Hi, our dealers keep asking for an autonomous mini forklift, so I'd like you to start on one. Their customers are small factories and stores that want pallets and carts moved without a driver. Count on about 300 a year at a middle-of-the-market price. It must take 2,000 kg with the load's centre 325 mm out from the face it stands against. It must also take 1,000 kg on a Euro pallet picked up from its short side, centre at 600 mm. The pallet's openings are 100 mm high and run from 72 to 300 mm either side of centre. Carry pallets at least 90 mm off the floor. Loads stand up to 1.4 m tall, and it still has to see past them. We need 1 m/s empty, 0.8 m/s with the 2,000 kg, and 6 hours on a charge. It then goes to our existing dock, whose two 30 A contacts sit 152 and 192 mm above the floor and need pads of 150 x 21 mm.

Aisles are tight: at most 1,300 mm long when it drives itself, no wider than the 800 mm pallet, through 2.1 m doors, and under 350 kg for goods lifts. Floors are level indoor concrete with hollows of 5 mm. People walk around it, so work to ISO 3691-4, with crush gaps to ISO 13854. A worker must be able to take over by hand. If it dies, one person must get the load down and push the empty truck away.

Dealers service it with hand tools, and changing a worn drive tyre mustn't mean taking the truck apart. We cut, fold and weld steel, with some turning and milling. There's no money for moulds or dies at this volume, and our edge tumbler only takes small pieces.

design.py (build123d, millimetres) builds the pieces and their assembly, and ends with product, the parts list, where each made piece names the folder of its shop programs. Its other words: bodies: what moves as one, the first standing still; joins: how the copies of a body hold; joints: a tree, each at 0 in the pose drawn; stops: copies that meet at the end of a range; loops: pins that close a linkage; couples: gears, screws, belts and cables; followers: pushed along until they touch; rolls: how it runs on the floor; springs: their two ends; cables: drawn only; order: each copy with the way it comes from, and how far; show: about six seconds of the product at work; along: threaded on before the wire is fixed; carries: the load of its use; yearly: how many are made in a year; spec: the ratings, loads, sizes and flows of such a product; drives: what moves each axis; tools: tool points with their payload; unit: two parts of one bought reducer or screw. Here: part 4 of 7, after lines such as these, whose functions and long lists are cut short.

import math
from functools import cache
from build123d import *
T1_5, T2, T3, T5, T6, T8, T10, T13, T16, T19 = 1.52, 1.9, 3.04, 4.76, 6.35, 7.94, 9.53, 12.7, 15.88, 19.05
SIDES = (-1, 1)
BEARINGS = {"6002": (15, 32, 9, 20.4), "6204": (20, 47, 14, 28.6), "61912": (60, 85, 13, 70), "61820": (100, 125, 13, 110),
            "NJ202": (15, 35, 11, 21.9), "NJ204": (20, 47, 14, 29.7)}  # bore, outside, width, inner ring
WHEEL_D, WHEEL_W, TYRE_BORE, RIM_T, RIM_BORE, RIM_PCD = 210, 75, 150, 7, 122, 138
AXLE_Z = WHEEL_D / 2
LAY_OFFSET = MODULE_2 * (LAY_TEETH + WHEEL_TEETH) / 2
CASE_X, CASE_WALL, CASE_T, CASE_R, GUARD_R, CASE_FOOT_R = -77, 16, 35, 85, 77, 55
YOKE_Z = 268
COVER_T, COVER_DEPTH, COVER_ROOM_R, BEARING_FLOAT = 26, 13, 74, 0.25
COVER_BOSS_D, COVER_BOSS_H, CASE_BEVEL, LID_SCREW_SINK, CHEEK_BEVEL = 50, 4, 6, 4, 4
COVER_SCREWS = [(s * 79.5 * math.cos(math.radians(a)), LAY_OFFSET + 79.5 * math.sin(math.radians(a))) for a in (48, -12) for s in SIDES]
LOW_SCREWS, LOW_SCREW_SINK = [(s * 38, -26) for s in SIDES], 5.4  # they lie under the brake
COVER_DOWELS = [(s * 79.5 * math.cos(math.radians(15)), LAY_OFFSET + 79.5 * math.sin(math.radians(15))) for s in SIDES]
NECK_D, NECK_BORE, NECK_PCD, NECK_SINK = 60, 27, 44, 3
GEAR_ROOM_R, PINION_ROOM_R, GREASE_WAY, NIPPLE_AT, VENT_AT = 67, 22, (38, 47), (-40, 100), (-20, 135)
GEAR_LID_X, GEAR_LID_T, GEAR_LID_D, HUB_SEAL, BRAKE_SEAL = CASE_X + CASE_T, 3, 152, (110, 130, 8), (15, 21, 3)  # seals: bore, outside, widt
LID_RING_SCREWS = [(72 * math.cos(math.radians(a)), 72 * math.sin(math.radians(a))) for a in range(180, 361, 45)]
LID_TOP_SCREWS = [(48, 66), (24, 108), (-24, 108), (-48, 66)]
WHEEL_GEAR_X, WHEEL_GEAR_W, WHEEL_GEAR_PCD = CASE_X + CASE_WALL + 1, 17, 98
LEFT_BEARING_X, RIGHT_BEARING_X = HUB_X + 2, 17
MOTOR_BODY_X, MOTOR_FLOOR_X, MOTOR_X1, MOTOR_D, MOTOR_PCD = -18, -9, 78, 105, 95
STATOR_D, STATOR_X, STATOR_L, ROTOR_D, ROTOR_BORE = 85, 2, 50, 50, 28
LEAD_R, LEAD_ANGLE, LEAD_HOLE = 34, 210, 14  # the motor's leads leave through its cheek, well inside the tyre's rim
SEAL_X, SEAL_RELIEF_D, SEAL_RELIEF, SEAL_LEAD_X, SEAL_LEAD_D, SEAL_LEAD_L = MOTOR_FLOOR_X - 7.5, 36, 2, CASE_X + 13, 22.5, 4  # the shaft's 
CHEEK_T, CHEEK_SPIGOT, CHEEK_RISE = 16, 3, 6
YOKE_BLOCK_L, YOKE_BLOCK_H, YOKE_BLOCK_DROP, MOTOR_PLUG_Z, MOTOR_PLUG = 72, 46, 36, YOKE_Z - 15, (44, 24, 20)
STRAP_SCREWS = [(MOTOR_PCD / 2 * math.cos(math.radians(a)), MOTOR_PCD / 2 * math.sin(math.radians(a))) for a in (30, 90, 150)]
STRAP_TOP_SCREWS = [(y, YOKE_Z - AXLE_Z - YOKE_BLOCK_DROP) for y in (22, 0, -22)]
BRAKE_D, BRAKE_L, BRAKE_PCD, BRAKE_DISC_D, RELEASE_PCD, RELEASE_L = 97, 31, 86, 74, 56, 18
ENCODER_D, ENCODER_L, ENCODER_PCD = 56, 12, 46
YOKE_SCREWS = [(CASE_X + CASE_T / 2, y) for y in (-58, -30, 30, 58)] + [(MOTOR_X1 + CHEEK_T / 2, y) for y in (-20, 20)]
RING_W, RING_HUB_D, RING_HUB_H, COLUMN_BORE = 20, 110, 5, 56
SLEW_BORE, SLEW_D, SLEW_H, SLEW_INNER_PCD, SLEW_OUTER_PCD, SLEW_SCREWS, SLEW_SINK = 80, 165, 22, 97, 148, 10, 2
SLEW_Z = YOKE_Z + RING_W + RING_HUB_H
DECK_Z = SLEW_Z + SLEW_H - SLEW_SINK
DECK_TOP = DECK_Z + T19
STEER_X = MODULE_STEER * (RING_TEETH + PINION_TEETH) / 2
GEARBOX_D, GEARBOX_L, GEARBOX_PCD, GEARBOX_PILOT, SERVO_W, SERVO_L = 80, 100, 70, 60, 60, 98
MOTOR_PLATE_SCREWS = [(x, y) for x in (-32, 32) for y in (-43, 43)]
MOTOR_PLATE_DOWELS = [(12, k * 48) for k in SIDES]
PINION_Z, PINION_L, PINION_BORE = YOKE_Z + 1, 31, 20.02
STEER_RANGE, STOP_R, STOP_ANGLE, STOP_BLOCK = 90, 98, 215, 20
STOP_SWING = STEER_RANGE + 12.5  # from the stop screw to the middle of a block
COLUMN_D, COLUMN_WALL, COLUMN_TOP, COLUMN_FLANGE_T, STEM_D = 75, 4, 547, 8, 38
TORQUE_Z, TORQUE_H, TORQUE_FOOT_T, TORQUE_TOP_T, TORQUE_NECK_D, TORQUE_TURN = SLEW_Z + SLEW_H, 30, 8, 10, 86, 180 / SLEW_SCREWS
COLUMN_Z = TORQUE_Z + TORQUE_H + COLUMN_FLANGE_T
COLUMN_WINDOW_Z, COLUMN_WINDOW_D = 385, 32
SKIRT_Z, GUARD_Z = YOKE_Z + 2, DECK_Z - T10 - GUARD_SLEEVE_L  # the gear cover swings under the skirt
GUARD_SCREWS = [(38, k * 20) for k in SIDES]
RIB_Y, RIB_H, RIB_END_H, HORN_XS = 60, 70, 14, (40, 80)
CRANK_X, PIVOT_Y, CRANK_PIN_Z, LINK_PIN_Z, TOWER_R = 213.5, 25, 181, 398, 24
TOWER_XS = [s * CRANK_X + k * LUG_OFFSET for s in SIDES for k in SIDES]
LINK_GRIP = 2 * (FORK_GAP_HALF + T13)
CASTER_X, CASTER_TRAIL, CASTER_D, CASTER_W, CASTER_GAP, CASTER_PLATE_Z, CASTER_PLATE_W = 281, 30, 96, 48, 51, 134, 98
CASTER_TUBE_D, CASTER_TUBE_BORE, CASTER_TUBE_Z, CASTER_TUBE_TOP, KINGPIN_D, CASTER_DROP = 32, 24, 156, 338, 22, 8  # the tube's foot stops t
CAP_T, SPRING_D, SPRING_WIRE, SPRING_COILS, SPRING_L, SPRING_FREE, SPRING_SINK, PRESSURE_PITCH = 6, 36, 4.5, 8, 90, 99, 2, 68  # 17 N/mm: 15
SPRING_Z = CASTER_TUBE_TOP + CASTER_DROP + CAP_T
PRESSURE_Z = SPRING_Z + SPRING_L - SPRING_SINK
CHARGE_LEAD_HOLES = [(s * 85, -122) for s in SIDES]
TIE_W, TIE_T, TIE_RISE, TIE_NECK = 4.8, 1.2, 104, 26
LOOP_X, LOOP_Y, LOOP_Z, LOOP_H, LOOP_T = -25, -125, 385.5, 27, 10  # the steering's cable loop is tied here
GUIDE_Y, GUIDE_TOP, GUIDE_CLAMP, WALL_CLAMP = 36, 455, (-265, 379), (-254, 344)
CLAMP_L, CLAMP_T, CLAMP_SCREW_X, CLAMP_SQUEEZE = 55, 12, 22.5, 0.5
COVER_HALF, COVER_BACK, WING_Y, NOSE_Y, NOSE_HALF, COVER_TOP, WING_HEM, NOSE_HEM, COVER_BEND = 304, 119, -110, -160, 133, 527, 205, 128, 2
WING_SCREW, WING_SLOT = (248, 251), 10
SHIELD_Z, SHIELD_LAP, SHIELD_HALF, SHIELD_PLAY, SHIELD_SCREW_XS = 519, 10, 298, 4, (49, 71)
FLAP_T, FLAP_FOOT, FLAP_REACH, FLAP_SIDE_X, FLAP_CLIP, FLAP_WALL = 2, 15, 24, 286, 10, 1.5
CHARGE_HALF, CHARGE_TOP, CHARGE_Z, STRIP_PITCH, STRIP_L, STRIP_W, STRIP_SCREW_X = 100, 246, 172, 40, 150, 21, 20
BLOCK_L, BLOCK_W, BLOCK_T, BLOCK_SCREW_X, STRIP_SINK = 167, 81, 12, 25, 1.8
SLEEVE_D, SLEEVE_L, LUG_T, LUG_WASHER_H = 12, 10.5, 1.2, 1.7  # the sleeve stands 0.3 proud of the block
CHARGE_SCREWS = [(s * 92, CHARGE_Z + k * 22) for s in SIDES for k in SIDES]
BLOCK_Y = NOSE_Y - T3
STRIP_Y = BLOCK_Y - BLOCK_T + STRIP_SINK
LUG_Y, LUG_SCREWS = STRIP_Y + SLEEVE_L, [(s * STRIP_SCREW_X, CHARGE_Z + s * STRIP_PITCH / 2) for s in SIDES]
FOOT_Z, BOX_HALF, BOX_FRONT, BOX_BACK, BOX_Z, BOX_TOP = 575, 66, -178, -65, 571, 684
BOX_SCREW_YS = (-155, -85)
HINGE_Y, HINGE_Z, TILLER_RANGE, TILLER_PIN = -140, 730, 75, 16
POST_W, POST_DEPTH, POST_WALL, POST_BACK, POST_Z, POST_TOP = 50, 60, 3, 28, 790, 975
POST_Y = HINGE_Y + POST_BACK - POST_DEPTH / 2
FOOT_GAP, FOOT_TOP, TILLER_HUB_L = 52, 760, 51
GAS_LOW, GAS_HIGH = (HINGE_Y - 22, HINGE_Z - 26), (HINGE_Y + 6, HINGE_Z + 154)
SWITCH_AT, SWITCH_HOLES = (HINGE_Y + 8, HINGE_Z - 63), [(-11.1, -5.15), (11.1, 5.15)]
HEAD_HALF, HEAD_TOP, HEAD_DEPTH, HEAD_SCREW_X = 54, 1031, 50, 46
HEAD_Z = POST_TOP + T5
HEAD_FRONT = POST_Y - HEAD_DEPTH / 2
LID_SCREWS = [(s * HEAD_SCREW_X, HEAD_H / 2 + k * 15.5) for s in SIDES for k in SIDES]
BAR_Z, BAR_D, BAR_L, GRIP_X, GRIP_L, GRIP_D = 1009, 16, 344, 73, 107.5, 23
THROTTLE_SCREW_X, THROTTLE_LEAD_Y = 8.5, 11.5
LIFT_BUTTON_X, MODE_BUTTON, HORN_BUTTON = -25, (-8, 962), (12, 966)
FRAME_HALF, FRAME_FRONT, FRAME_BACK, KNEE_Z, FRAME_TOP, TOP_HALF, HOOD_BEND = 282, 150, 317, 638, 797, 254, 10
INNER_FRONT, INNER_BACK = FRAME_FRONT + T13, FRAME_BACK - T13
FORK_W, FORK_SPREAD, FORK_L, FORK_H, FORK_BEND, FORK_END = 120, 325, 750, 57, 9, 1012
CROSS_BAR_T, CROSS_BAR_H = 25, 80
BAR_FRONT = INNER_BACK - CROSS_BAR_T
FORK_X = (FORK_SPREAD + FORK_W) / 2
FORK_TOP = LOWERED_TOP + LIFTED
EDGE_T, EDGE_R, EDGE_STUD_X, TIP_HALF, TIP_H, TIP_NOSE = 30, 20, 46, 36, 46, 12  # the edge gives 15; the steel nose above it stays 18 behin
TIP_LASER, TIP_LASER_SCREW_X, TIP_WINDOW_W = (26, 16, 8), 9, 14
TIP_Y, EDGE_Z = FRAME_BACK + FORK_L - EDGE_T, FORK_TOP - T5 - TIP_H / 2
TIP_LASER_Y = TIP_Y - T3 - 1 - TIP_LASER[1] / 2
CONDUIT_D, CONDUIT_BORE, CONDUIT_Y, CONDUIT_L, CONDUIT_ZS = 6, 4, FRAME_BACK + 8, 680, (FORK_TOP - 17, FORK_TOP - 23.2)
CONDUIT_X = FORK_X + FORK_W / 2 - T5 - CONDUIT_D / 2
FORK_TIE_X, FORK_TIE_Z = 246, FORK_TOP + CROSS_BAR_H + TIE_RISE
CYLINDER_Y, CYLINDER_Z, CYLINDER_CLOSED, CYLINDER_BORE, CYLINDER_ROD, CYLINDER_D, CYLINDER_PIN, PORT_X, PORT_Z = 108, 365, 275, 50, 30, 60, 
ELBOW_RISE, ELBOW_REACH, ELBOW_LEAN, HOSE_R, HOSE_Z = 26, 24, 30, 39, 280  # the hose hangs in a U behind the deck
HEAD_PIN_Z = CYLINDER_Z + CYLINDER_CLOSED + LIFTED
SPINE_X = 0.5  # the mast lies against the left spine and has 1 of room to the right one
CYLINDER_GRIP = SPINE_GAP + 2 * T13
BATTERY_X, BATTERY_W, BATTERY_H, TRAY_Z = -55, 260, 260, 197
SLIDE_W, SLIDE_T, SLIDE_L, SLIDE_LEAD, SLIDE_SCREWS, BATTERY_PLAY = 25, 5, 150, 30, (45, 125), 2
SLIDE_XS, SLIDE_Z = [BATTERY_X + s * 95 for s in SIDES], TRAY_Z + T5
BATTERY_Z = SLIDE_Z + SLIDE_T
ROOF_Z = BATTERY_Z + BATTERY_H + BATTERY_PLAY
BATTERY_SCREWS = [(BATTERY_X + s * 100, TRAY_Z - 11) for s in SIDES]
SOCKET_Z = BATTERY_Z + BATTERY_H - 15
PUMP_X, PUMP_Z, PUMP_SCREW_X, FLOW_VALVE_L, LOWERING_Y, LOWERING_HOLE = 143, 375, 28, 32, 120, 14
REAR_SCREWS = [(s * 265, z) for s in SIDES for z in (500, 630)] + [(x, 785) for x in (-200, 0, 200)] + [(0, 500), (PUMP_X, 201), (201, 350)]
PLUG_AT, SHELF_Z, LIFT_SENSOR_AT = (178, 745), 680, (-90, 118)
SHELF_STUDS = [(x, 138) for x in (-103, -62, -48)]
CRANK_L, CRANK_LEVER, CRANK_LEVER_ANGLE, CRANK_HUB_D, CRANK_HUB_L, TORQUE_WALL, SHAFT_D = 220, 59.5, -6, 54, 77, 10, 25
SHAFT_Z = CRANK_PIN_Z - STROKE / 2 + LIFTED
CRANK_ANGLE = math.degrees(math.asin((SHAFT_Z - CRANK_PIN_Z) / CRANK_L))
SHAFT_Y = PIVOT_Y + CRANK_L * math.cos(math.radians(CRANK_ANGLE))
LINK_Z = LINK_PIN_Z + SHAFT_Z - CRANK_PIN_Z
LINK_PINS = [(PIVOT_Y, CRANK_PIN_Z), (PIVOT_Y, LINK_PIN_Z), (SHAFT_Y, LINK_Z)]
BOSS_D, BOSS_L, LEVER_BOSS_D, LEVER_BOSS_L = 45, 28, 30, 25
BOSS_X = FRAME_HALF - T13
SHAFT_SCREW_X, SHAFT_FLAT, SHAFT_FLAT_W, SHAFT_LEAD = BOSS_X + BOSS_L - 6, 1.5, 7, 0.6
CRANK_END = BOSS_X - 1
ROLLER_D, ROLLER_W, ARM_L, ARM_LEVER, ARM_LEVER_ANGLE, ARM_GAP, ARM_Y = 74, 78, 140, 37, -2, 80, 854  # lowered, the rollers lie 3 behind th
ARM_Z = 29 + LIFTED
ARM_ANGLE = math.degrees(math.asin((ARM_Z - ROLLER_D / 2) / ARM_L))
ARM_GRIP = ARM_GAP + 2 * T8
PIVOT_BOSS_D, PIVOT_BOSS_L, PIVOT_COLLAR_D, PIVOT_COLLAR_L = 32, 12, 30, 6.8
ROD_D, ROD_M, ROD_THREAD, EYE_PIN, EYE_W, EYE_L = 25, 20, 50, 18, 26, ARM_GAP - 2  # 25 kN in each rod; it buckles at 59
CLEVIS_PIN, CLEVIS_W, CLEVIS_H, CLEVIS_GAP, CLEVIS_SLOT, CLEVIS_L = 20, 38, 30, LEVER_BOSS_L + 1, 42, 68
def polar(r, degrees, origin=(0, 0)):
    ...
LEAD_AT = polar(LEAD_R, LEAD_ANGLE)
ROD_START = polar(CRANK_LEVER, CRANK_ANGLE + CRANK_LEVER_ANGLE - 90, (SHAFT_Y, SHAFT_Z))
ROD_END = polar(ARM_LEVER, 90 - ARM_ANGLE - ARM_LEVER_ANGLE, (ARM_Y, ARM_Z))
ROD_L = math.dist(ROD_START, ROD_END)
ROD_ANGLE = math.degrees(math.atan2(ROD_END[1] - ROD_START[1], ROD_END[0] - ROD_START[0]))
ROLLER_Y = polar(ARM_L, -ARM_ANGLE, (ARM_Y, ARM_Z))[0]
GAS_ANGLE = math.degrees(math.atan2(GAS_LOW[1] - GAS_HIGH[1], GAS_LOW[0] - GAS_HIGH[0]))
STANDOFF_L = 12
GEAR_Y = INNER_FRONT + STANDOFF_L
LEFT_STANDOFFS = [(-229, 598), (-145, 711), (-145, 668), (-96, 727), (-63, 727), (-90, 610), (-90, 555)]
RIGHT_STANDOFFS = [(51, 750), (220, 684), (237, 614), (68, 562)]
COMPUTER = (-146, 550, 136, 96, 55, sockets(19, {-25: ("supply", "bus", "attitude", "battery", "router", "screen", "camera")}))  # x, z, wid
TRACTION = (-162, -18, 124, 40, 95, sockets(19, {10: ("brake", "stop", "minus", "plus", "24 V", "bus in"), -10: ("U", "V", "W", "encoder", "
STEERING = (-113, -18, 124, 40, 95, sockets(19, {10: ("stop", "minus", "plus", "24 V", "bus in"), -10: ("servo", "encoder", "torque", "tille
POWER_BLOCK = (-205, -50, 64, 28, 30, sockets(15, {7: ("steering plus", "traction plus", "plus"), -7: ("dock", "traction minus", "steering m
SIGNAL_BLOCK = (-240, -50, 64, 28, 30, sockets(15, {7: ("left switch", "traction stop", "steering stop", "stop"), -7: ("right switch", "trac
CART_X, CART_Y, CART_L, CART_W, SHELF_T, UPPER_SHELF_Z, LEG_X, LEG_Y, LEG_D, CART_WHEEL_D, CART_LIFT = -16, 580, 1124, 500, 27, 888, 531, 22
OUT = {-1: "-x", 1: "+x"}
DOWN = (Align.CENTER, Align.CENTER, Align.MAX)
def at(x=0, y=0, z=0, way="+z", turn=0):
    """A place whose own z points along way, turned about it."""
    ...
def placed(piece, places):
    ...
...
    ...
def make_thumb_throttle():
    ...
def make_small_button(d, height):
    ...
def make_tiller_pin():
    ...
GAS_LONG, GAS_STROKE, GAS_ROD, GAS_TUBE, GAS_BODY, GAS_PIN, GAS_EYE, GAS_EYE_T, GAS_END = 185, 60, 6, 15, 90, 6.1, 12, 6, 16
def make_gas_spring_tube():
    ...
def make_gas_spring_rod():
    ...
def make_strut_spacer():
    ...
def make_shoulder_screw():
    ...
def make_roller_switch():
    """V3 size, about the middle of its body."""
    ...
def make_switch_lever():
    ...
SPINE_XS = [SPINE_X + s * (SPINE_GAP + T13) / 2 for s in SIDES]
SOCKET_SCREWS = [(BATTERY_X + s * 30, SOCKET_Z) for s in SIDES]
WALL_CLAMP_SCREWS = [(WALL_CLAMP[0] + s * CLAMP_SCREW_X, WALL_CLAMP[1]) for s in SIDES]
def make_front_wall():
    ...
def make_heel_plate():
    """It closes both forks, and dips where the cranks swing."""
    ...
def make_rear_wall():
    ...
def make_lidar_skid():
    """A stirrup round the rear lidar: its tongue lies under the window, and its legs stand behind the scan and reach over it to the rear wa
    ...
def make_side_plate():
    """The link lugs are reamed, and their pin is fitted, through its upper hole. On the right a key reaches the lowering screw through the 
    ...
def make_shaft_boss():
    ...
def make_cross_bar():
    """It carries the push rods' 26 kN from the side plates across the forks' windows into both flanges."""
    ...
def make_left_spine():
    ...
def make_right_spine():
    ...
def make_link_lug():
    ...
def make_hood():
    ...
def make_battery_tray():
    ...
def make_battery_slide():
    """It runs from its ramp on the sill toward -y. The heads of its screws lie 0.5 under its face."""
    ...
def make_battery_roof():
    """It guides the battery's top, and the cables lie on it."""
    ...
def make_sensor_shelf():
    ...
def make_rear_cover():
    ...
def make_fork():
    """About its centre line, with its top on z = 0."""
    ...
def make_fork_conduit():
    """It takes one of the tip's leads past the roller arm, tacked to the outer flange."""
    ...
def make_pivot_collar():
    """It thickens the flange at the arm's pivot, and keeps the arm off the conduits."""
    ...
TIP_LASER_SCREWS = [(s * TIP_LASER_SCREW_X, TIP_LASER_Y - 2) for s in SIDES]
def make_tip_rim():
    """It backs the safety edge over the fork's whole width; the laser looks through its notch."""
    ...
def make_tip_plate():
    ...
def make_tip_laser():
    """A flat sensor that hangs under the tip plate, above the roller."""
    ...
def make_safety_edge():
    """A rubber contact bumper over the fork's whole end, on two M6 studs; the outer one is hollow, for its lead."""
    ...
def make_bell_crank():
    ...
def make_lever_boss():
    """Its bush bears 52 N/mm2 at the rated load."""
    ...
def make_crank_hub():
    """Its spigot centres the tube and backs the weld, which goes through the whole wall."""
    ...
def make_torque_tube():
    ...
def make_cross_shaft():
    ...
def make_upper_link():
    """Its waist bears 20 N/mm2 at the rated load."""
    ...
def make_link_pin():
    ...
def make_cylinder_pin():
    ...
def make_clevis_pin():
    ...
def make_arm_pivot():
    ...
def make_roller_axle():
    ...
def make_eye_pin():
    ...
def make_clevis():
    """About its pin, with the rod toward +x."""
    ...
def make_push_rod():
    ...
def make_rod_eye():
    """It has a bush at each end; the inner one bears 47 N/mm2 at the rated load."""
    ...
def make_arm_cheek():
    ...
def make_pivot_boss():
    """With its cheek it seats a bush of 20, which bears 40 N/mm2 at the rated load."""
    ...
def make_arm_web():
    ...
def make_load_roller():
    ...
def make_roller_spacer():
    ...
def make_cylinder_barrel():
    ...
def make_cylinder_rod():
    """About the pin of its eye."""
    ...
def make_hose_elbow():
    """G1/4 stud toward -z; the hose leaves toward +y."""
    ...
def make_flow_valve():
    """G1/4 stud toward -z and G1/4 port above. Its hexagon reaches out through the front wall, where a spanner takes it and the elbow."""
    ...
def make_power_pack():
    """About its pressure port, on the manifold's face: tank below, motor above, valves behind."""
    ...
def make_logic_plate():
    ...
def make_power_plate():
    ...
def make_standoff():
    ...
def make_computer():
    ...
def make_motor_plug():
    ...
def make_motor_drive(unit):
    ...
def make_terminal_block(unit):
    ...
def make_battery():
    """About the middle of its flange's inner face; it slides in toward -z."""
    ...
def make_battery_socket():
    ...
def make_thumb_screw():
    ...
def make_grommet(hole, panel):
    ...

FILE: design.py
def make_cart_hoop():
    """Two legs and the handle that joins them, leaning to +x."""
    foot, knee, reach, rise = CART_WHEEL_D + 10, 936, 224, 171
    with BuildPart() as hoop:
        with BuildLine() as path:
            FilletPolyline((0, -LEG_Y, foot), (0, -LEG_Y, knee), (reach, -LEG_Y, knee + rise), (reach, LEG_Y, knee + rise), (0, LEG_Y, knee), (0, LEG_Y, foot), radius=40)
        with BuildSketch(Plane.XY.offset(foot)):
            with Locations((0, -LEG_Y)):
                Circle(LEG_D / 2)
        sweep(path=path.line)
    return hoop.part


def make_cart_fork():
    with BuildPart() as fork:
        with Locations((0, 0, CART_WHEEL_D + 10)):
            Box(36, 36, 68, align=DOWN)
        with Locations((0, 0, CART_WHEEL_D + 6)):
            Box(40, 28, 70, align=DOWN, mode=Mode.SUBTRACT)
    return fork.part


def make_cart_wheel():
    with BuildPart() as wheel:
        Cylinder(CART_WHEEL_D / 2 - 2, 28, rotation=(90, 0, 0))
        fillet(wheel.edges().filter_by(GeomType.CIRCLE), 8)
    return wheel.part


def make_carton(length, height):
    return flat_plate(oblong(-length / 2, -LEG_Y, length / 2, LEG_Y, 2), height)


CASTER_XS, FORK_XS, CASTER_SEAT, ROLLER_SEAT = [s * CASTER_X for s in SIDES], [s * FORK_X for s in SIDES], wheel_seat(CASTER_GAP), wheel_seat(ARM_GAP)

if __name__ == "__main__":
    assembly = Compound(children=[
        # drive base
        at(z=DECK_Z) * make_deck(),  # Deck-1
        at(0, RIB_Y + T16, DECK_TOP, "-y") * make_deck_rib(),  # Deck rib-1
        *placed(make_tower(), [at(x - T13 / 2, PIVOT_Y, CRANK_PIN_Z, "+x") for x in TOWER_XS]),  # Tower
        *placed(make_cylinder_lug(), [at(x - T13 / 2, CYLINDER_Y, CYLINDER_Z, "+x") for x in SPINE_XS]),  # Cylinder lug
        *placed(make_caster_tube(), [at(s * CASTER_X, -CASTER_TRAIL, CASTER_TUBE_Z) for s in SIDES]),  # Caster tube
        *placed(make_caster_gusset(), [at(0, -CASTER_TRAIL + s * T10 / 2, 0, "-y" if s > 0 else "+y") for s in SIDES]),  # Caster gusset
        *placed(make_wing_bracket(), [at(s * WING_SCREW[0], DECK_FRONT, WING_SCREW[1], "-y") for s in SIDES]),  # Wing bracket
        at(0, DECK_NOSE, 0, "-y") * make_charge_bracket(),  # Charge bracket-1
        *placed(make_steering_stop(), [at(*polar(STOP_R, a), DECK_Z - T19, turn=a) for a in (STOP_ANGLE - STOP_SWING, STOP_ANGLE + STOP_SWING)]),  # Steering stop
        *placed(make_gear_skirt(), [at(0, 0, (DECK_Z + SKIRT_Z) / 2, way) for way in ("+z", "-z")]),  # Gear skirt
        *placed(make_tie_post(), [at(s * FORK_TIE_X, BAR_FRONT, FORK_TIE_Z, "+y") for s in SIDES]),  # Tie post
        at(GUIDE_CLAMP[0], GUIDE_Y + T5, GUIDE_CLAMP[1], "-y") * make_loop_guide(),  # Loop guide-1
        *placed(make_loop_clamp(), [at(GUIDE_CLAMP[0], GUIDE_Y + T5, GUIDE_CLAMP[1]), at(WALL_CLAMP[0], FRAME_FRONT, WALL_CLAMP[1], turn=180)]),  # Loop clamp
        *placed(make_cap_screw(4, 20), [at(GUIDE_CLAMP[0] + s * CLAMP_SCREW_X, GUIDE_Y + T5 + CLAMP_T, GUIDE_CLAMP[1], "+y") for s in SIDES]
                + [at(x, FRAME_FRONT - CLAMP_T, z, "-y") for x, z in WALL_CLAMP_SCREWS]),  # Loop clamp screw
        at(LOOP_X, LOOP_Y + LOOP_T / 2 + T5, LOOP_Z, "-y") * make_loop_post(),  # Loop post-1
        at(LOOP_X, LOOP_Y + LOOP_T / 2 + T5, LOOP_Z, "+x", 90) * make_cable_tie(LOOP_H, LOOP_T),  # Steering loop tie-1
        *placed(make_grommet(20, T19), [at(x, y, DECK_TOP) for x, y in CHARGE_LEAD_HOLES]),  # Deck grommet
        *placed(make_bush(KINGPIN_D, 20), [at(s * CASTER_X, -CASTER_TRAIL, z) for s in SIDES for z in (CASTER_TUBE_Z, CASTER_TUBE_TOP - 20)]),  # Kingpin bush
        *placed(make_caster_spring(), [at(s * CASTER_X, -CASTER_TRAIL, SPRING_Z) for s in SIDES]),  # Caster spring
        *placed(make_pressure_sleeve(), [at(x, y, DECK_TOP) for x, y in PRESSURE_BOLTS]),  # Pressure sleeve
        *placed(make_pressure_plate(), [at(s * CASTER_X, -CASTER_TRAIL, PRESSURE_Z) for s in SIDES]),  # Pressure plate
        *placed(make_cap_screw(8, 130), [at(x, y, PRESSURE_Z + T8) for x, y in PRESSURE_BOLTS]),  # Pressure bolt
        # casters
        *placed(make_caster_plate(), [at(s * CASTER_X, -CASTER_TRAIL, CASTER_PLATE_Z) for s in SIDES]),  # Caster plate
        *placed(make_kingpin(), [at(s * CASTER_X, -CASTER_TRAIL, CASTER_PLATE_Z + 4) for s in SIDES]),  # Kingpin
        *placed(make_caster_cheek(), [at(s * CASTER_X + CASTER_GAP / 2, 0, CASTER_D / 2, "+x") for s in SIDES]),  # Caster cheek
        *placed(make_caster_cheek_mirrored(), [at(s * CASTER_X - CASTER_GAP / 2, 0, CASTER_D / 2, "-x") for s in SIDES]),  # Caster cheek mirrored
        *placed(make_spring_cap(), [at(s * CASTER_X, -CASTER_TRAIL, SPRING_Z - CAP_T) for s in SIDES]),  # Spring cap
        *placed(make_cap_screw(8, 20), [at(s * CASTER_X, -CASTER_TRAIL, SPRING_Z + 3) for s in SIDES]),  # Cap screw
        *placed(make_caster_axle(), [at(s * CASTER_X, 0, CASTER_D / 2, "+x") for s in SIDES]),  # Caster axle
        *placed(make_sunk_screw(8, 20), [at(s * CASTER_X + k * (CASTER_GAP / 2 + T10), 0, CASTER_D / 2, OUT[k]) for s in SIDES for k in SIDES]),  # Caster screw
        *placed(make_inner_ring("6204"), in_fork(CASTER_XS, 0, CASTER_D / 2, CASTER_SEAT)),  # Caster bearing inner
        *placed(make_outer_ring("6204"), in_fork(CASTER_XS, 0, CASTER_D / 2, CASTER_SEAT)),  # Caster bearing outer
        *placed(make_caster_spacer(), [at(x - CASTER_SEAT, 0, CASTER_D / 2, "+x") for x in CASTER_XS]),  # Caster spacer
        *placed(make_caster_wheel(), [at(s * CASTER_X, 0, CASTER_D / 2, "+x") for s in SIDES]),  # Caster wheel
        *placed(make_spacer_ring(), in_fork(CASTER_XS, 0, CASTER_D / 2, CASTER_SEAT + BEARINGS["6204"][2]) + in_fork(FORK_XS, ROLLER_Y, ROLLER_D / 2, ROLLER_SEAT + BEARINGS["6204"][2])),  # Spacer ring
        # steering
        at(z=SLEW_Z) * make_slew_outer_ring(),  # Steering bearing outer-1
        at(z=SLEW_Z) * make_slew_inner_ring(),  # Steering bearing inner-1
        *placed(make_cap_screw(5, 30), [at(x, y, SLEW_Z + 5.4, "-z") for x, y in ring(SLEW_OUTER_PCD, SLEW_SCREWS)]),  # Slew screw
        at(STEER_X, 0, DECK_Z - T10) * make_motor_plate(),  # Motor plate-1
        *placed(make_dowel(6, 20), [at(STEER_X + x, y, DECK_Z - 8) for x, y in MOTOR_PLATE_DOWELS]),  # Motor plate dowel
        *placed(make_cap_screw(8, 25), [at(STEER_X + x, y, DECK_Z - T10, "-z") for x, y in MOTOR_PLATE_SCREWS]),  # Motor plate screw
        at(z=GUARD_Z - T2) * make_pinion_guard(),  # Pinion guard-1
        *placed(make_guard_sleeve(), [at(STEER_X + x, y, GUARD_Z) for x, y in GUARD_SCREWS]),  # Guard sleeve
        *placed(make_cap_screw(5, 45), [at(STEER_X + x, y, GUARD_Z - T2, "-z") for x, y in GUARD_SCREWS]),  # Guard screw
        at(STEER_X, 0, DECK_Z) * make_gearbox_housing(),  # Steering gearbox housing-1
        at(STEER_X, 0, DECK_Z, turn=PINION_TURN) * make_gearbox_output(),  # Steering gearbox output-1
        at(STEER_X, 0, DECK_Z) * make_gearbox_input(),  # Steering gearbox input-1
        *placed(make_cap_screw(6, 20), [at(STEER_X + x, y, DECK_Z - T10, "-z") for x, y in ring(GEARBOX_PCD, 4)]),  # Gearbox screw
        at(STEER_X, 0, DECK_Z + GEARBOX_L) * make_servo_case(),  # Steering servo case-1
        at(STEER_X, 0, DECK_Z + GEARBOX_L) * make_servo_rotor(),  # Steering servo rotor-1
        at(STEER_X, 0, DECK_Z + GEARBOX_L) * SERVO_KEY_SEAT * make_key(5, 16),  # Servo key-1
        *placed(make_cap_screw(4, 16), [at(STEER_X + x, y, DECK_Z + GEARBOX_L + 7) for x, y in ring(70, 4, 45)]),  # Servo screw
        at(STEER_X, 0, PINION_Z, turn=PINION_TURN) * make_steering_pinion(),  # Steering pinion-1
        at(STEER_X, 0, DECK_Z, turn=PINION_TURN) * PINION_KEY_SEAT * make_key(6, 20),  # Pinion key-1
        at(STEER_X, 0, PINION_Z + PINION_SET_Z, turn=PINION_TURN) * at(-18, 0, 0, "-x") * make_set_screw(6, 8),  # Pinion screw-1
        at(*HOME_AT, YOKE_Z + RING_W + 12) * make_home_sensor(),  # Home sensor-1
        *placed(make_nut(12, 17, 4), [at(*HOME_AT, DECK_TOP), at(*HOME_AT, DECK_Z, "-z")]),  # Sensor nut
        at(z=YOKE_Z) * make_ring_gear(),  # Ring gear-1
        *placed(make_cap_screw(8, 30), [at(x, y, YOKE_Z + RING_W - 8.5) for x, y in YOKE_SCREWS]),  # Yoke screw
        at(*HOME_AT, YOKE_Z + RING_W) * make_cap_screw(10, 16),  # Stop screw-1
        at(z=TORQUE_Z) * make_torque_sensor(),  # Torque sensor-1
        *placed(make_cap_screw(5, 40), [at(x, y, TORQUE_Z + TORQUE_FOOT_T) for x, y in ring(SLEW_INNER_PCD, SLEW_SCREWS, TORQUE_TURN)]),  # Torque sensor screw
        at(z=TORQUE_Z + TORQUE_H) * make_column_flange(),  # Column flange-1
        *placed(make_cap_screw(5, 16), [at(x, y, COLUMN_Z) for x, y in ring(SLEW_INNER_PCD, SLEW_SCREWS)]),  # Column screw
        at(z=COLUMN_Z) * make_column_tube(),  # Column tube-1
        at(0, -28.5, COLUMN_WINDOW_Z, "-y") * make_cable_sleeve(COLUMN_WINDOW_D, 11),  # Column liner-1
        at(z=COLUMN_TOP - T10) * make_column_cap(),  # Column cap-1
        at(z=COLUMN_TOP - T10) * make_column_stem(),  # Column stem-1
        # drive unit
        at(0, 0, AXLE_Z, "+x") * make_motor_housing(),  # Motor housing-1
        at(MOTOR_X1 - CHEEK_SPIGOT, LEAD_AT[0], AXLE_Z + LEAD_AT[1], "+x") * make_cable_sleeve(LEAD_HOLE, CHEEK_SPIGOT + CHEEK_T),  # Motor lead sleeve-1
        at(SEAL_X + 7, 0, AXLE_Z, "-x") * make_shaft_seal(),  # Shaft seal-1
        at(STATOR_X, 0, AXLE_Z, "+x") * make_stator(),  # Drive stator-1
        *placed(make_end_winding(), [at(STATOR_X - 7, 0, AXLE_Z, "+x"), at(STATOR_X + STATOR_L, 0, AXLE_Z, "+x")]),  # Drive winding
        at(STATOR_X, 0, AXLE_Z, "+x") * make_rotor(),  # Drive rotor-1
        at(0, 0, AXLE_Z, "+x", ROTOR_TURN) * make_rotor_shaft(),  # Rotor shaft-1
        *placed(make_inner_ring("6002"), [at(FIRST_X - 9, 0, AXLE_Z, "+x"), at(MOTOR_X1, 0, AXLE_Z, "+x")]),  # Rotor bearing inner
        *placed(make_outer_ring("6002"), [at(FIRST_X - 9, 0, AXLE_Z, "+x"), at(MOTOR_X1, 0, AXLE_Z, "+x")]),  # Rotor bearing outer
        at(MOTOR_X1, 0, AXLE_Z, "+x") * make_motor_cheek(),  # Motor cheek-1
        *placed(make_cap_screw(5, 20), [at(MOTOR_X1 + CHEEK_T - 5, y, AXLE_Z + z, "+x") for y, z in ring(MOTOR_PCD, 6)]),  # Cheek screw
        at(MOTOR_X1 + CHEEK_T, 0, AXLE_Z, "+x") * make_encoder_case(),  # Drive encoder case-1
        at(MOTOR_X1 + CHEEK_T, 0, AXLE_Z, "+x") * make_encoder_disc(),  # Drive encoder disc-1
        *placed(make_cap_screw(3, 12), [at(MOTOR_X1 + CHEEK_T + ENCODER_L - 5, y, AXLE_Z + z, "+x") for y, z in ring(ENCODER_PCD, 2)]),  # Encoder screw
        at(MOTOR_X1 + CHEEK_T, 0, AXLE_Z, "+x") * make_yoke_strap(),  # Yoke strap-1
        *placed(make_cap_screw(8, 20), [at(MOTOR_X1 + CHEEK_T + T8, y, AXLE_Z + z, "+x") for y, z in STRAP_SCREWS + STRAP_TOP_SCREWS]),  # Strap screw
        at(MOTOR_X1 + CHEEK_T / 2, 0, YOKE_BLOCK_Z, "+x") * make_yoke_block(),  # Yoke block-1
        at(MOTOR_X1, 0, MOTOR_PLUG_Z, "-x") * make_motor_plug(),  # Motor plug-1
        *placed(make_cap_screw(4, 8), [at(MOTOR_X1 - 2, y, MOTOR_PLUG_Z, "-x") for y in MOTOR_PLUG_SCREWS]),  # Motor plug screw
        at(RIGHT_BEARING_X, 0, AXLE_Z, "+x") * make_inner_ring("61820"),  # Right wheel bearing inner-1
        at(RIGHT_BEARING_X, 0, AXLE_Z, "+x") * make_outer_ring("61820"),  # Right wheel bearing outer-1
        at(LEFT_BEARING_X, 0, AXLE_Z, "+x") * make_inner_ring("61912"),  # Left wheel bearing inner-1
        at(LEFT_BEARING_X, 0, AXLE_Z, "+x") * make_outer_ring("61912"),  # Left wheel bearing outer-1
        at(0, 0, AXLE_Z, "+x") * make_wheel_hub(),  # Wheel hub-1
        at(0, 0, AXLE_Z, "+x") * make_drive_tyre(),  # Drive tyre-1
        *placed(make_sunk_screw(6, 20), [at(WHEEL_W / 2, y, AXLE_Z + z, "+x") for y, z in ring(RIM_PCD, 8)]),  # Rim screw
        at(GEAR_LID_X, 0, AXLE_Z, "+x") * make_gear_lid(),  # Gear lid-1
        at(GEAR_LID_X + GEAR_LID_T + HUB_SEAL[2], 0, AXLE_Z, "-x") * make_hub_seal(),  # Hub seal-1
        *placed(make_cap_screw(4, 25), [at(CASE_X + CASE_WALL - 3 + LID_SCREW_SINK, y, AXLE_Z + z, "-x") for y, z in LID_RING_SCREWS]),  # Gear lid screw
        *placed(make_sunk_screw(4, 12), [at(GEAR_LID_X + GEAR_LID_T, y, AXLE_Z + z, "+x") for y, z in LID_TOP_SCREWS]),  # Gear lid top screw
        at(WHEEL_GEAR_X, 0, AXLE_Z, "+x") * make_wheel_gear(),  # Wheel gear-1
        *placed(make_cap_screw(6, 20), [at(WHEEL_GEAR_X + 7, y, AXLE_Z + z, "-x") for y, z in ring(WHEEL_GEAR_PCD, 8)]),  # Hub screw
        at(CASE_X + CASE_WALL, 0, AXLE_Z, "+x") * make_wheel_spacer(),  # Wheel spacer-1
        at(CASE_X, 0, AXLE_Z, "+x") * make_gear_case(),  # Gear case-1
        *placed(make_sunk_screw(6, 25), [at(CASE_X, y, AXLE_Z + z, "-x") for y, z in ring(NECK_PCD, 6)]),  # Neck screw
        at(0, 0, AXLE_Z + LAY_OFFSET, "+x", LAY_TURN) * make_layshaft(),  # Layshaft-1
        at(CASE_X, 0, AXLE_Z + LAY_OFFSET, "+x") * make_inner_ring("NJ204"),  # Layshaft main bearing inner-1
        at(CASE_X, 0, AXLE_Z + LAY_OFFSET, "+x") * make_outer_ring("NJ204"),  # Layshaft main bearing outer-1
        at(LAY_END, 0, AXLE_Z + LAY_OFFSET, "+x") * make_inner_ring("NJ202"),  # Layshaft end bearing inner-1
        at(LAY_END, 0, AXLE_Z + LAY_OFFSET, "+x") * make_outer_ring("NJ202"),  # Layshaft end bearing outer-1
        at(FIRST_X, 0, AXLE_Z + LAY_OFFSET, "+x", LAY_TURN) * make_first_gear(),  # First gear-1
        *placed(make_key(5, LAY_KEY), [at(0, 0, AXLE_Z + LAY_OFFSET, "+x", LAY_TURN) * LAY_KEY_SEAT, at(0, 0, AXLE_Z, "+x", ROTOR_TURN) * BRAKE_KEY_SEAT]),  # Drive key
        *placed(make_dowel(5, 16), [at(CASE_X + 8, y, AXLE_Z + z, "-x") for y, z in COVER_DOWELS]),  # Case dowel
        at(CASE_X, 0, AXLE_Z, "+x") * make_gear_cover(),  # Gear cover-1

        *placed(make_cap_screw(5, 35), [at(CASE_X - COVER_T, y, AXLE_Z + z, "-x") for y, z in COVER_SCREWS]),  # Gear cover screw
        *placed(make_cap_screw(5, 30), [at(CASE_X - COVER_T + LOW_SCREW_SINK, y, AXLE_Z + z, "-x") for y, z in LOW_SCREWS]),  # Gear cover low screw
        at(CASE_X - COVER_T, 0, AXLE_Z, "+x") * make_brake_seal(),  # Brake seal-1
        at(CASE_X - COVER_T, NIPPLE_AT[0], AXLE_Z + NIPPLE_AT[1], "-x") * make_grease_nipple(),  # Grease nipple-1
        at(CASE_X - COVER_T, VENT_AT[0], AXLE_Z + VENT_AT[1], "-x") * make_grease_vent(),  # Grease vent-1
        at(CASE_X - COVER_T, 0, AXLE_Z, "-x") * make_brake_body(),  # Brake body-1
        at(CASE_X - COVER_T, 0, AXLE_Z, "-x", 180 - ROTOR_TURN) * make_brake_disc(),  # Brake disc-1
        *placed(make_release_screw(), [at(CASE_X - COVER_T - BRAKE_L, y, AXLE_Z + z, "-x") for y, z in ring(RELEASE_PCD, 2, 90)]),  # Brake release screw
        *placed(make_cap_screw(4, 35), [at(CASE_X - COVER_T - BRAKE_L + 4, y, AXLE_Z + z, "-x") for y, z in ring(BRAKE_PCD, 3, 270)]),  # Brake screw
        at(*TRACTION[:2], DECK_TOP, turn=90) * make_motor_drive(TRACTION),  # Traction drive-1
        at(*STEERING[:2], DECK_TOP, turn=90) * make_motor_drive(STEERING),  # Steering drive-1
        at(*POWER_BLOCK[:2], DECK_TOP, turn=90) * make_terminal_block(POWER_BLOCK),  # Power block-1
        at(*SIGNAL_BLOCK[:2], DECK_TOP, turn=90) * make_terminal_block(SIGNAL_BLOCK),  # Signal block-1
        *placed(make_cap_screw(5, 12), [at(x, y, DECK_TOP + 2) for x, y in DRIVE_SCREWS]),  # Drive screw
        # orange cover and charging contacts
        at() * make_drive_cover(),  # Drive cover-1
        at(z=COVER_TOP - T2) * make_cover_top(),  # Cover top-1
        *placed(make_finger_shield(), left_and_right(SHIELD_Z + T3 / 2)),  # Finger shield
        *placed(make_button_screw(5, 12), [at(s * x, RIB_Y + T16 / 2, SHIELD_Z + T3) for s in SIDES for x in SHIELD_SCREW_XS]),  # Shield screw
        *placed(make_top_flap(), left_and_right(SHIELD_Z + T3 + FLAP_T / 2)),  # Top flap
        *placed(make_side_flap(), left_and_right((SHIELD_Z + WING_HEM) / 2)),  # Side flap
        *placed(make_button_screw(4, 8), [at(s * WING_SCREW[0], WING_Y, WING_SCREW[1], "-y") for s in SIDES]),  # Wing screw
        at(0, NOSE_Y, 0, "-y") * make_charge_plate(),  # Charge plate-1
        *placed(make_button_screw(4, 10), [at(x, BLOCK_Y, z, "-y") for x, z in CHARGE_SCREWS]),  # Charge screw
        at(0, BLOCK_Y, CHARGE_Z, "-y") * make_contact_block(),  # Contact block-1
        *placed(make_lock_nut(4, 7, 3.2, 5), [at(s * BLOCK_SCREW_X, NOSE_Y, CHARGE_Z, "+y") for s in SIDES]),  # Block nut
        *placed(make_cap_screw(4, 16), [at(s * BLOCK_SCREW_X, BLOCK_Y - BLOCK_T + 4.5, CHARGE_Z, "-y") for s in SIDES]),  # Block screw
        *placed(make_charging_strip(), [at(0, STRIP_Y, CHARGE_Z + k * STRIP_PITCH / 2, "-y") for k in SIDES]),  # Charging strip
        *placed(make_sunk_screw(6, 25), [at(s * STRIP_SCREW_X, STRIP_Y - T5, CHARGE_Z + k * STRIP_PITCH / 2, "-y") for s in SIDES for k in SIDES]),  # Strip screw
        *placed(make_contact_sleeve(), [at(x, STRIP_Y, z, "+y") for x, z in LUG_SCREWS]),  # Contact sleeve
        *placed(make_cable_lug(), [at(x, LUG_Y, z, "+y", 90 + s * 90) for s, (x, z) in zip(SIDES, LUG_SCREWS)]),  # Cable lug
        *placed(make_conical_washer(), [at(x, LUG_Y + LUG_T, z, "+y") for x, z in LUG_SCREWS]),  # Lug washer
        *placed(make_nut(6, 10, 5.2), [at(x, LUG_Y + LUG_T + LUG_WASHER_H, z, "+y") for x, z in LUG_SCREWS]),  # Lug nut
        *placed(make_lock_nut(6, 10, 5.2, 7), [at(-x, BLOCK_Y, z, "+y") for x, z in LUG_SCREWS]),  # Strip nut
        # tiller
        at(z=FOOT_Z) * make_foot_plate(),  # Foot plate-1
        *placed(make_foot_cheek(), [at(s * (FOOT_GAP + T6) / 2 - T6 / 2, 0, 0, "+x") for s in SIDES]),  # Foot cheek
        at(3.25, 0, 0, "+x") * make_strut_lug(),  # Strut lug-1
        at() * make_tiller_box(),  # Tiller box-1
        at(z=BOX_TOP - T1_5) * make_tiller_box_top(),  # Tiller box top-1
        *placed(make_button_screw(4, 8), [at(s * BOX_HALF, y, FOOT_Z + T10 / 2, OUT[s]) for s in SIDES for y in BOX_SCREW_YS]),  # Box screw
        *placed(make_roller_switch(), [at(s * (FOOT_GAP - 10.3) / 2 - 5.15, *SWITCH_AT, "+x") for s in SIDES]),  # Tiller switch
        *placed(make_switch_lever(), [at(s * (FOOT_GAP - 10.3) / 2 - 5.15, *SWITCH_AT, "+x") for s in SIDES]),  # Switch lever
        *placed(tube(7, 3.2, 0.5), [at(s * TILLER_GRIP / 2, SWITCH_AT[0] + y, SWITCH_AT[1] + z, OUT[s]) for s in SIDES for y, z in SWITCH_HOLES]),  # Switch washer
        *placed(make_button_screw(3, 16), [at(s * (TILLER_GRIP / 2 + 0.5), SWITCH_AT[0] + y, SWITCH_AT[1] + z, OUT[s]) for s in SIDES for y, z in SWITCH_HOLES]),  # Switch screw
        at(0, HINGE_Y, HINGE_Z, "+x") * make_tiller_pin(),  # Tiller pin-1
        *placed(make_circlip(16), clips(0, HINGE_Y, HINGE_Z, TILLER_GRIP)),  # Tiller clip
        at(-32.5, *TILLER_STOP, "+x") * make_dowel(8, 65),  # Tiller stop-1
        at(3.25, *GAS_LOW, "-x") * make_shoulder_screw(),  # Strut screw-1
        at(0, POST_Y, POST_Z) * make_tiller_post(),  # Tiller post-1
        *placed(make_tiller_cam(), [at(s * (POST_W - T5) / 2 - T5 / 2, HINGE_Y, HINGE_Z, "+x") for s in SIDES]),  # Tiller cam
        at(0, HINGE_Y, HINGE_Z, "+x") * make_tiller_hub(),  # Tiller hub-1
        *placed(make_bush(16, 15), [at(s * TILLER_HUB_L / 2, HINGE_Y, HINGE_Z, OUT[-s]) for s in SIDES]),  # Tiller bush
        at(0, POST_Y, POST_TOP) * make_post_plate(),  # Post plate-1
        at(0, POST_Y + 8, POST_TOP) * make_cable_sleeve(14, T5),  # Post grommet-1
        at(0, HEAD_FRONT, HEAD_Z, "-y") * make_tiller_head(),  # Tiller head-1
        *placed(make_sunk_screw(5, 16), [at(s * HEAD_SCREW_X, POST_Y, POST_TOP, "-z") for s in SIDES]),  # Head screw
        at(0, POST_Y - 16.5, HEAD_Z + 6) * make_handle_module(),  # Handle module-1
        at(0, HEAD_FRONT, HEAD_Z, "-y") * make_head_lid(),  # Head lid-1
        *placed(make_button_screw(3, 8), [at(x, HEAD_FRONT - T2, HEAD_Z + z, "-y") for x, z in LID_SCREWS]),  # Lid screw
        at(-BAR_L / 2, POST_Y, BAR_Z, "+x") * make_handlebar(),  # Handlebar-1
        *placed(make_set_screw(5, 16), [at(s * HEAD_SCREW_X, POST_Y + BAR_D / 2 + 16, BAR_Z, "+y") for s in SIDES]),  # Bar screw
        *placed(make_thumb_throttle(), [at(s * (HEAD_HALF + 0.5), POST_Y, BAR_Z, OUT[s]) for s in SIDES]),  # Thumb throttle
        *placed(make_set_screw(4, 6), [at(s * (HEAD_HALF + 0.5 + THROTTLE_SCREW_X), POST_Y, BAR_Z - BAR_D / 2 - 6, "-z") for s in SIDES]),  # Throttle screw
        *placed(make_grip(), [at(s * GRIP_X, POST_Y, BAR_Z, OUT[s]) for s in SIDES]),  # Grip
        at(LIFT_BUTTON_X, POST_Y, HEAD_TOP) * make_small_button(22, 10),  # Lift button-1
        at(MODE_BUTTON[0], POST_Y - POST_DEPTH / 2, MODE_BUTTON[1], "-y") * make_small_button(17, 6),  # Mode button-1
        at(HORN_BUTTON[0], POST_Y - POST_DEPTH / 2, HORN_BUTTON[1], "-y") * make_small_button(14, 6),  # Horn button-1
        at(-POST_W / 2, *GAS_HIGH, "+x") * make_dowel(6, 50),  # Strut pin-1
        *placed(make_strut_spacer(), [at(s * 3.15, *GAS_HIGH, OUT[s]) for s in SIDES]),  # Strut spacer
        at(0, *GAS_HIGH, "+x", GAS_ANGLE) * make_gas_spring_tube(),  # Gas spring tube-1
        at(0, *GAS_LOW, "+x", GAS_ANGLE) * Pos(-GAS_LONG, 0, 0) * make_gas_spring_rod(),  # Gas spring rod-1
        # fork frame
        at(0, INNER_FRONT, 0, "-y") * make_front_wall(),  # Front wall-1
        at(0, INNER_FRONT, 0, "-y") * make_heel_plate(),  # Heel plate-1
        at(0, FRAME_BACK, 0, "-y") * make_rear_wall(),  # Rear wall-1
        at() * make_lidar_skid(),  # Lidar skid-1
        *placed(make_side_plate(), [at(s * (FRAME_HALF - T13 / 2) - T13 / 2, 0, 0, "+x") for s in SIDES]),  # Side plate
        *placed(make_shaft_boss(), [at(s * BOSS_X, SHAFT_Y, SHAFT_Z, OUT[s]) for s in SIDES]),  # Shaft boss
        at(0, BAR_FRONT + CROSS_BAR_T / 2, FORK_TOP + CROSS_BAR_H / 2, "+x") * make_cross_bar(),  # Cross bar-1
        at(SPINE_XS[0] - T13 / 2, 0, 0, "+x") * make_left_spine(),  # Left spine-1
        at(SPINE_XS[1] - T13 / 2, 0, 0, "+x") * make_right_spine(),  # Right spine-1
        *placed(make_link_lug(), [at(x - T13 / 2, SHAFT_Y, LINK_Z, "+x") for x in TOWER_XS]),  # Link lug
        at(BATTERY_X, INNER_BACK, TRAY_Z) * make_battery_tray(),  # Battery tray-1
        at(BATTERY_X, 0, ROOF_Z) * make_battery_roof(),  # Battery roof-1
        at() * make_hood(),  # Hood-1
        at(z=SHELF_Z) * make_sensor_shelf(),  # Sensor shelf-1
        *placed(make_cap_screw(5, 25), [at(x, y, SHELF_Z, "-z") for x, y in SHELF_STUDS]),  # Shelf stud
        *placed(make_fork(), [at(s * FORK_X, 0, FORK_TOP) for s in SIDES]),  # Fork
        *placed(make_pivot_collar(), in_fork(FORK_XS, ARM_Y, ARM_Z, FORK_W / 2 - T5 - PIVOT_COLLAR_L)),  # Pivot collar
        *placed(make_fork_conduit(), [at(s * CONDUIT_X, CONDUIT_Y, z, "+y") for s in SIDES for z in CONDUIT_ZS]),  # Fork conduit
        *placed(make_cable_tie(TIE_NECK, 3), [at(s * FORK_TIE_X, BAR_FRONT + T5, FORK_TIE_Z, turn=180) for s in SIDES]),  # Fork lead tie
        *placed(make_tip_rim(), [at(s * FORK_X, 0, FORK_TOP) for s in SIDES]),  # Tip rim
        *placed(make_tip_plate(), [at(s * FORK_X, 0, FORK_TOP - T5) for s in SIDES]),  # Tip plate
        *placed(make_tip_laser(), [at(x, TIP_LASER_Y, FORK_TOP - T5 - TIP_LASER[2]) for x in FORK_XS]),  # Tip laser
        *placed(make_button_screw(3, 12), [at(fork + x, y, FORK_TOP - T5 - TIP_LASER[2], "-z") for fork in FORK_XS for x, y in TIP_LASER_SCREWS]),  # Tip laser screw
        *placed(make_safety_edge(), [at(x, TIP_Y, EDGE_Z, "+y") for x in FORK_XS]),  # Safety edge
        *placed(make_nut(6, 10, 5.2), [at(x + s * EDGE_STUD_X, TIP_Y - T3, EDGE_Z, "-y", 30) for x in FORK_XS for s in SIDES]),  # Edge nut
        at(0, FRAME_BACK + T1_5, 0, "-y") * make_rear_cover(),  # Rear cover-1
        *placed(make_button_screw(4, 8), [at(x, FRAME_BACK + T1_5, z, "+y") for x, z in REAR_SCREWS]),  # Rear screw
        # lift linkage
        at(0, SHAFT_Y, SHAFT_Z, "+x") * make_cross_shaft(),  # Cross shaft-1
        *placed(make_set_screw(6, 10), [at(s * SHAFT_SCREW_X, SHAFT_Y, SHAFT_Z + SHAFT_D / 2 - SHAFT_FLAT + 10) for s in SIDES]),  # Shaft screw
        at(CRANK_HUB_L - CRANK_END, SHAFT_Y, SHAFT_Z, "+x") * make_torque_tube(),  # Torque tube-1
        *placed(make_crank_hub(), [at(s * (CRANK_END - CRANK_HUB_L), SHAFT_Y, SHAFT_Z, OUT[s]) for s in SIDES]),  # Crank hub
        *placed(make_bell_crank(), [at(s * CRANK_X - T16 / 2, SHAFT_Y, SHAFT_Z, "+x", CRANK_ANGLE) for s in SIDES]),  # Bell crank
        *placed(make_bush(25, 25), [at(s * CRANK_END, SHAFT_Y, SHAFT_Z, OUT[-s]) for s in SIDES]),  # Shaft bush
        *placed(make_lever_boss(), [at(s * CRANK_X - LEVER_BOSS_L / 2, *ROD_START, "+x") for s in SIDES]),  # Lever boss
        *placed(make_bush(CLEVIS_PIN, LEVER_BOSS_L), [at(s * CRANK_X - LEVER_BOSS_L / 2, *ROD_START, "+x") for s in SIDES]),  # Lever bush
        *placed(make_upper_link(), [at(s * CRANK_X - T16 / 2, SHAFT_Y, LINK_Z, "+x", CRANK_ANGLE) for s in SIDES]),  # Upper link
        *placed(make_bush(20, 15), [at(s * CRANK_X - 7.5, y, z, "+x") for y, z in LINK_PINS for s in SIDES]),  # Link bush
        *placed(make_link_pin(), [at(s * CRANK_X, y, z, "+x") for y, z in LINK_PINS for s in SIDES]),  # Link pin
        *placed(make_circlip(20), [place for y, z in LINK_PINS for s in SIDES for place in clips(s * CRANK_X, y, z, LINK_GRIP)]),  # Link clip
        *placed(make_clevis(), [at(s * CRANK_X, *ROD_START, "+x", ROD_ANGLE) for s in SIDES]),  # Clevis
        *placed(make_clevis_pin(), [at(s * CRANK_X, *ROD_START, "+x", ROD_ANGLE) for s in SIDES]),  # Clevis pin
        *placed(make_circlip(CLEVIS_PIN), [place for s in SIDES for place in clips(s * CRANK_X, *ROD_START, CLEVIS_W)]),  # Clevis clip
        *placed(make_nut(ROD_M, 30, 10), [at(s * CRANK_X, *ROD_START, "+x", ROD_ANGLE) * at(CLEVIS_L, 0, 0, "+x", 90) for s in SIDES]),  # Rod nut
        *placed(make_push_rod(), [at(s * CRANK_X, *ROD_START, "+x", ROD_ANGLE) * at(ROD_L - EYE_W / 2, 0, 0, "-x") for s in SIDES]),  # Push rod
        *placed(make_rod_eye(), [at(s * FORK_X, *ROD_START, "+x", ROD_ANGLE) * Pos(ROD_L, 0, 0) for s in SIDES]),  # Rod eye
        *placed(make_eye_pin(), [at(s * FORK_X, *ROD_START, "+x", ROD_ANGLE) * Pos(ROD_L, 0, 0) for s in SIDES]),  # Eye pin
        *placed(make_arm_cheek(), [at(s * FORK_X + k * (ARM_GAP + T8) / 2 - T8 / 2, ARM_Y, ARM_Z, "+x", -ARM_ANGLE) for s in SIDES for k in SIDES]),  # Arm cheek
        *placed(make_arm_web(), [at(s * FORK_X, ARM_Y, ARM_Z, "+x", -ARM_ANGLE) * at(0, T10 / 2, 0, "-y") for s in SIDES]),  # Arm web
        *placed(make_pivot_boss(), in_fork(FORK_XS, ARM_Y, ARM_Z, ARM_GAP / 2 - PIVOT_BOSS_L)),  # Pivot boss
        *placed(make_bush(20, 20), in_fork(FORK_XS, ARM_Y, ARM_Z, ARM_GRIP / 2 - 20)),  # Pivot bush
        *placed(make_bush(EYE_PIN, 20), in_fork(FORK_XS, *ROD_END, EYE_L / 2 - 20)),  # Ear bush
        *placed(make_arm_pivot(), [at(s * FORK_X, ARM_Y, ARM_Z, "+x") for s in SIDES]),  # Arm pivot
        *placed(make_circlip(20), [place for s in SIDES for place in clips(s * FORK_X, ARM_Y, ARM_Z, FORK_W)]),  # Pivot clip
        *placed(make_roller_axle(), [at(s * FORK_X, ROLLER_Y, ROLLER_D / 2, "+x") for s in SIDES]),  # Roller axle
        *placed(make_circlip(20), [place for s in SIDES for place in clips(s * FORK_X, ROLLER_Y, ROLLER_D / 2, ARM_GRIP)]),  # Axle clip
        *placed(make_inner_ring("6204"), in_fork(FORK_XS, ROLLER_Y, ROLLER_D / 2, ROLLER_SEAT)),  # Roller bearing inner
        *placed(make_outer_ring("6204"), in_fork(FORK_XS, ROLLER_Y, ROLLER_D / 2, ROLLER_SEAT)),  # Roller bearing outer
        *placed(make_roller_spacer(), [at(x - ROLLER_SEAT, ROLLER_Y, ROLLER_D / 2, "+x") for x in FORK_XS]),  # Roller spacer
        *placed(make_load_roller(), [at(s * FORK_X, ROLLER_Y, ROLLER_D / 2, "+x") for s in SIDES]),  # Load roller
        # hydraulics
        at(0, CYLINDER_Y, CYLINDER_Z) * make_cylinder_barrel(),  # Cylinder barrel-1
        at(0, CYLINDER_Y, HEAD_PIN_Z) * make_cylinder_rod(),  # Cylinder rod-1
        *placed(make_cylinder_pin(), [at(SPINE_X, CYLINDER_Y, z, "+x") for z in (CYLINDER_Z, HEAD_PIN_Z)]),  # Cylinder pin
        *placed(make_circlip(25), [place for z in (CYLINDER_Z, HEAD_PIN_Z) for place in clips(SPINE_X, CYLINDER_Y, z, CYLINDER_GRIP)]),  # Cylinder clip
        at(PUMP_X, INNER_FRONT, PUMP_Z) * make_power_pack(),  # Power pack-1
        *placed(make_cap_screw(8, 25), [at(PUMP_X + s * PUMP_SCREW_X, FRAME_FRONT, PUMP_Z, "-y") for s in SIDES]),  # Pump screw
        at(PUMP_X, INNER_FRONT, PUMP_Z, "-y") * make_flow_valve(),  # Flow valve-1
        *placed(make_hose_elbow(), [at(PORT_X, CYLINDER_Y, CYLINDER_Z + PORT_Z, "+x", 180 + ELBOW_LEAN), at(PUMP_X, INNER_FRONT - FLOW_VALVE_L, PUMP_Z, "-y", 180)]),  # Hose elbow
        # electrics
        at(BATTERY_X, FRAME_BACK, BATTERY_Z + BATTERY_H / 2, "+y") * make_battery(),  # Battery-1
        *placed(make_battery_slide(), [at(x, FRAME_BACK, SLIDE_Z) for x in SLIDE_XS]),  # Battery slide
        *placed(make_sunk_screw(4, 10), [at(x, FRAME_BACK - y, BATTERY_Z - 0.5) for x in SLIDE_XS for y in SLIDE_SCREWS]),  # Slide screw
        at(BATTERY_X, INNER_FRONT, SOCKET_Z, "+y") * make_battery_socket(),  # Battery socket-1
        *placed(make_cap_screw(4, 10), [at(x, INNER_FRONT + 4, z, "+y") for x, z in SOCKET_SCREWS]),  # Socket screw
        *placed(make_thumb_screw(), [at(x, FRAME_BACK + 2, z, "+y") for x, z in BATTERY_SCREWS]),  # Thumb screw
        at(0, INNER_FRONT + STANDOFF_L, 0, "-y") * make_logic_plate(),  # Logic plate-1
        at(0, INNER_FRONT + STANDOFF_L, 0, "-y") * make_power_plate(),  # Power plate-1
        *placed(make_standoff(), [at(x, GEAR_Y, z, "-y") for x, z in LEFT_STANDOFFS + RIGHT_STANDOFFS]),  # Standoff
        *placed(make_button_screw(4, 20), [at(x, FRAME_FRONT, z, "-y") for x, z in LEFT_STANDOFFS + RIGHT_STANDOFFS]),  # Face screw
        at(COMPUTER[0], GEAR_Y, COMPUTER[1], "+y") * make_computer(),  # Computer-1
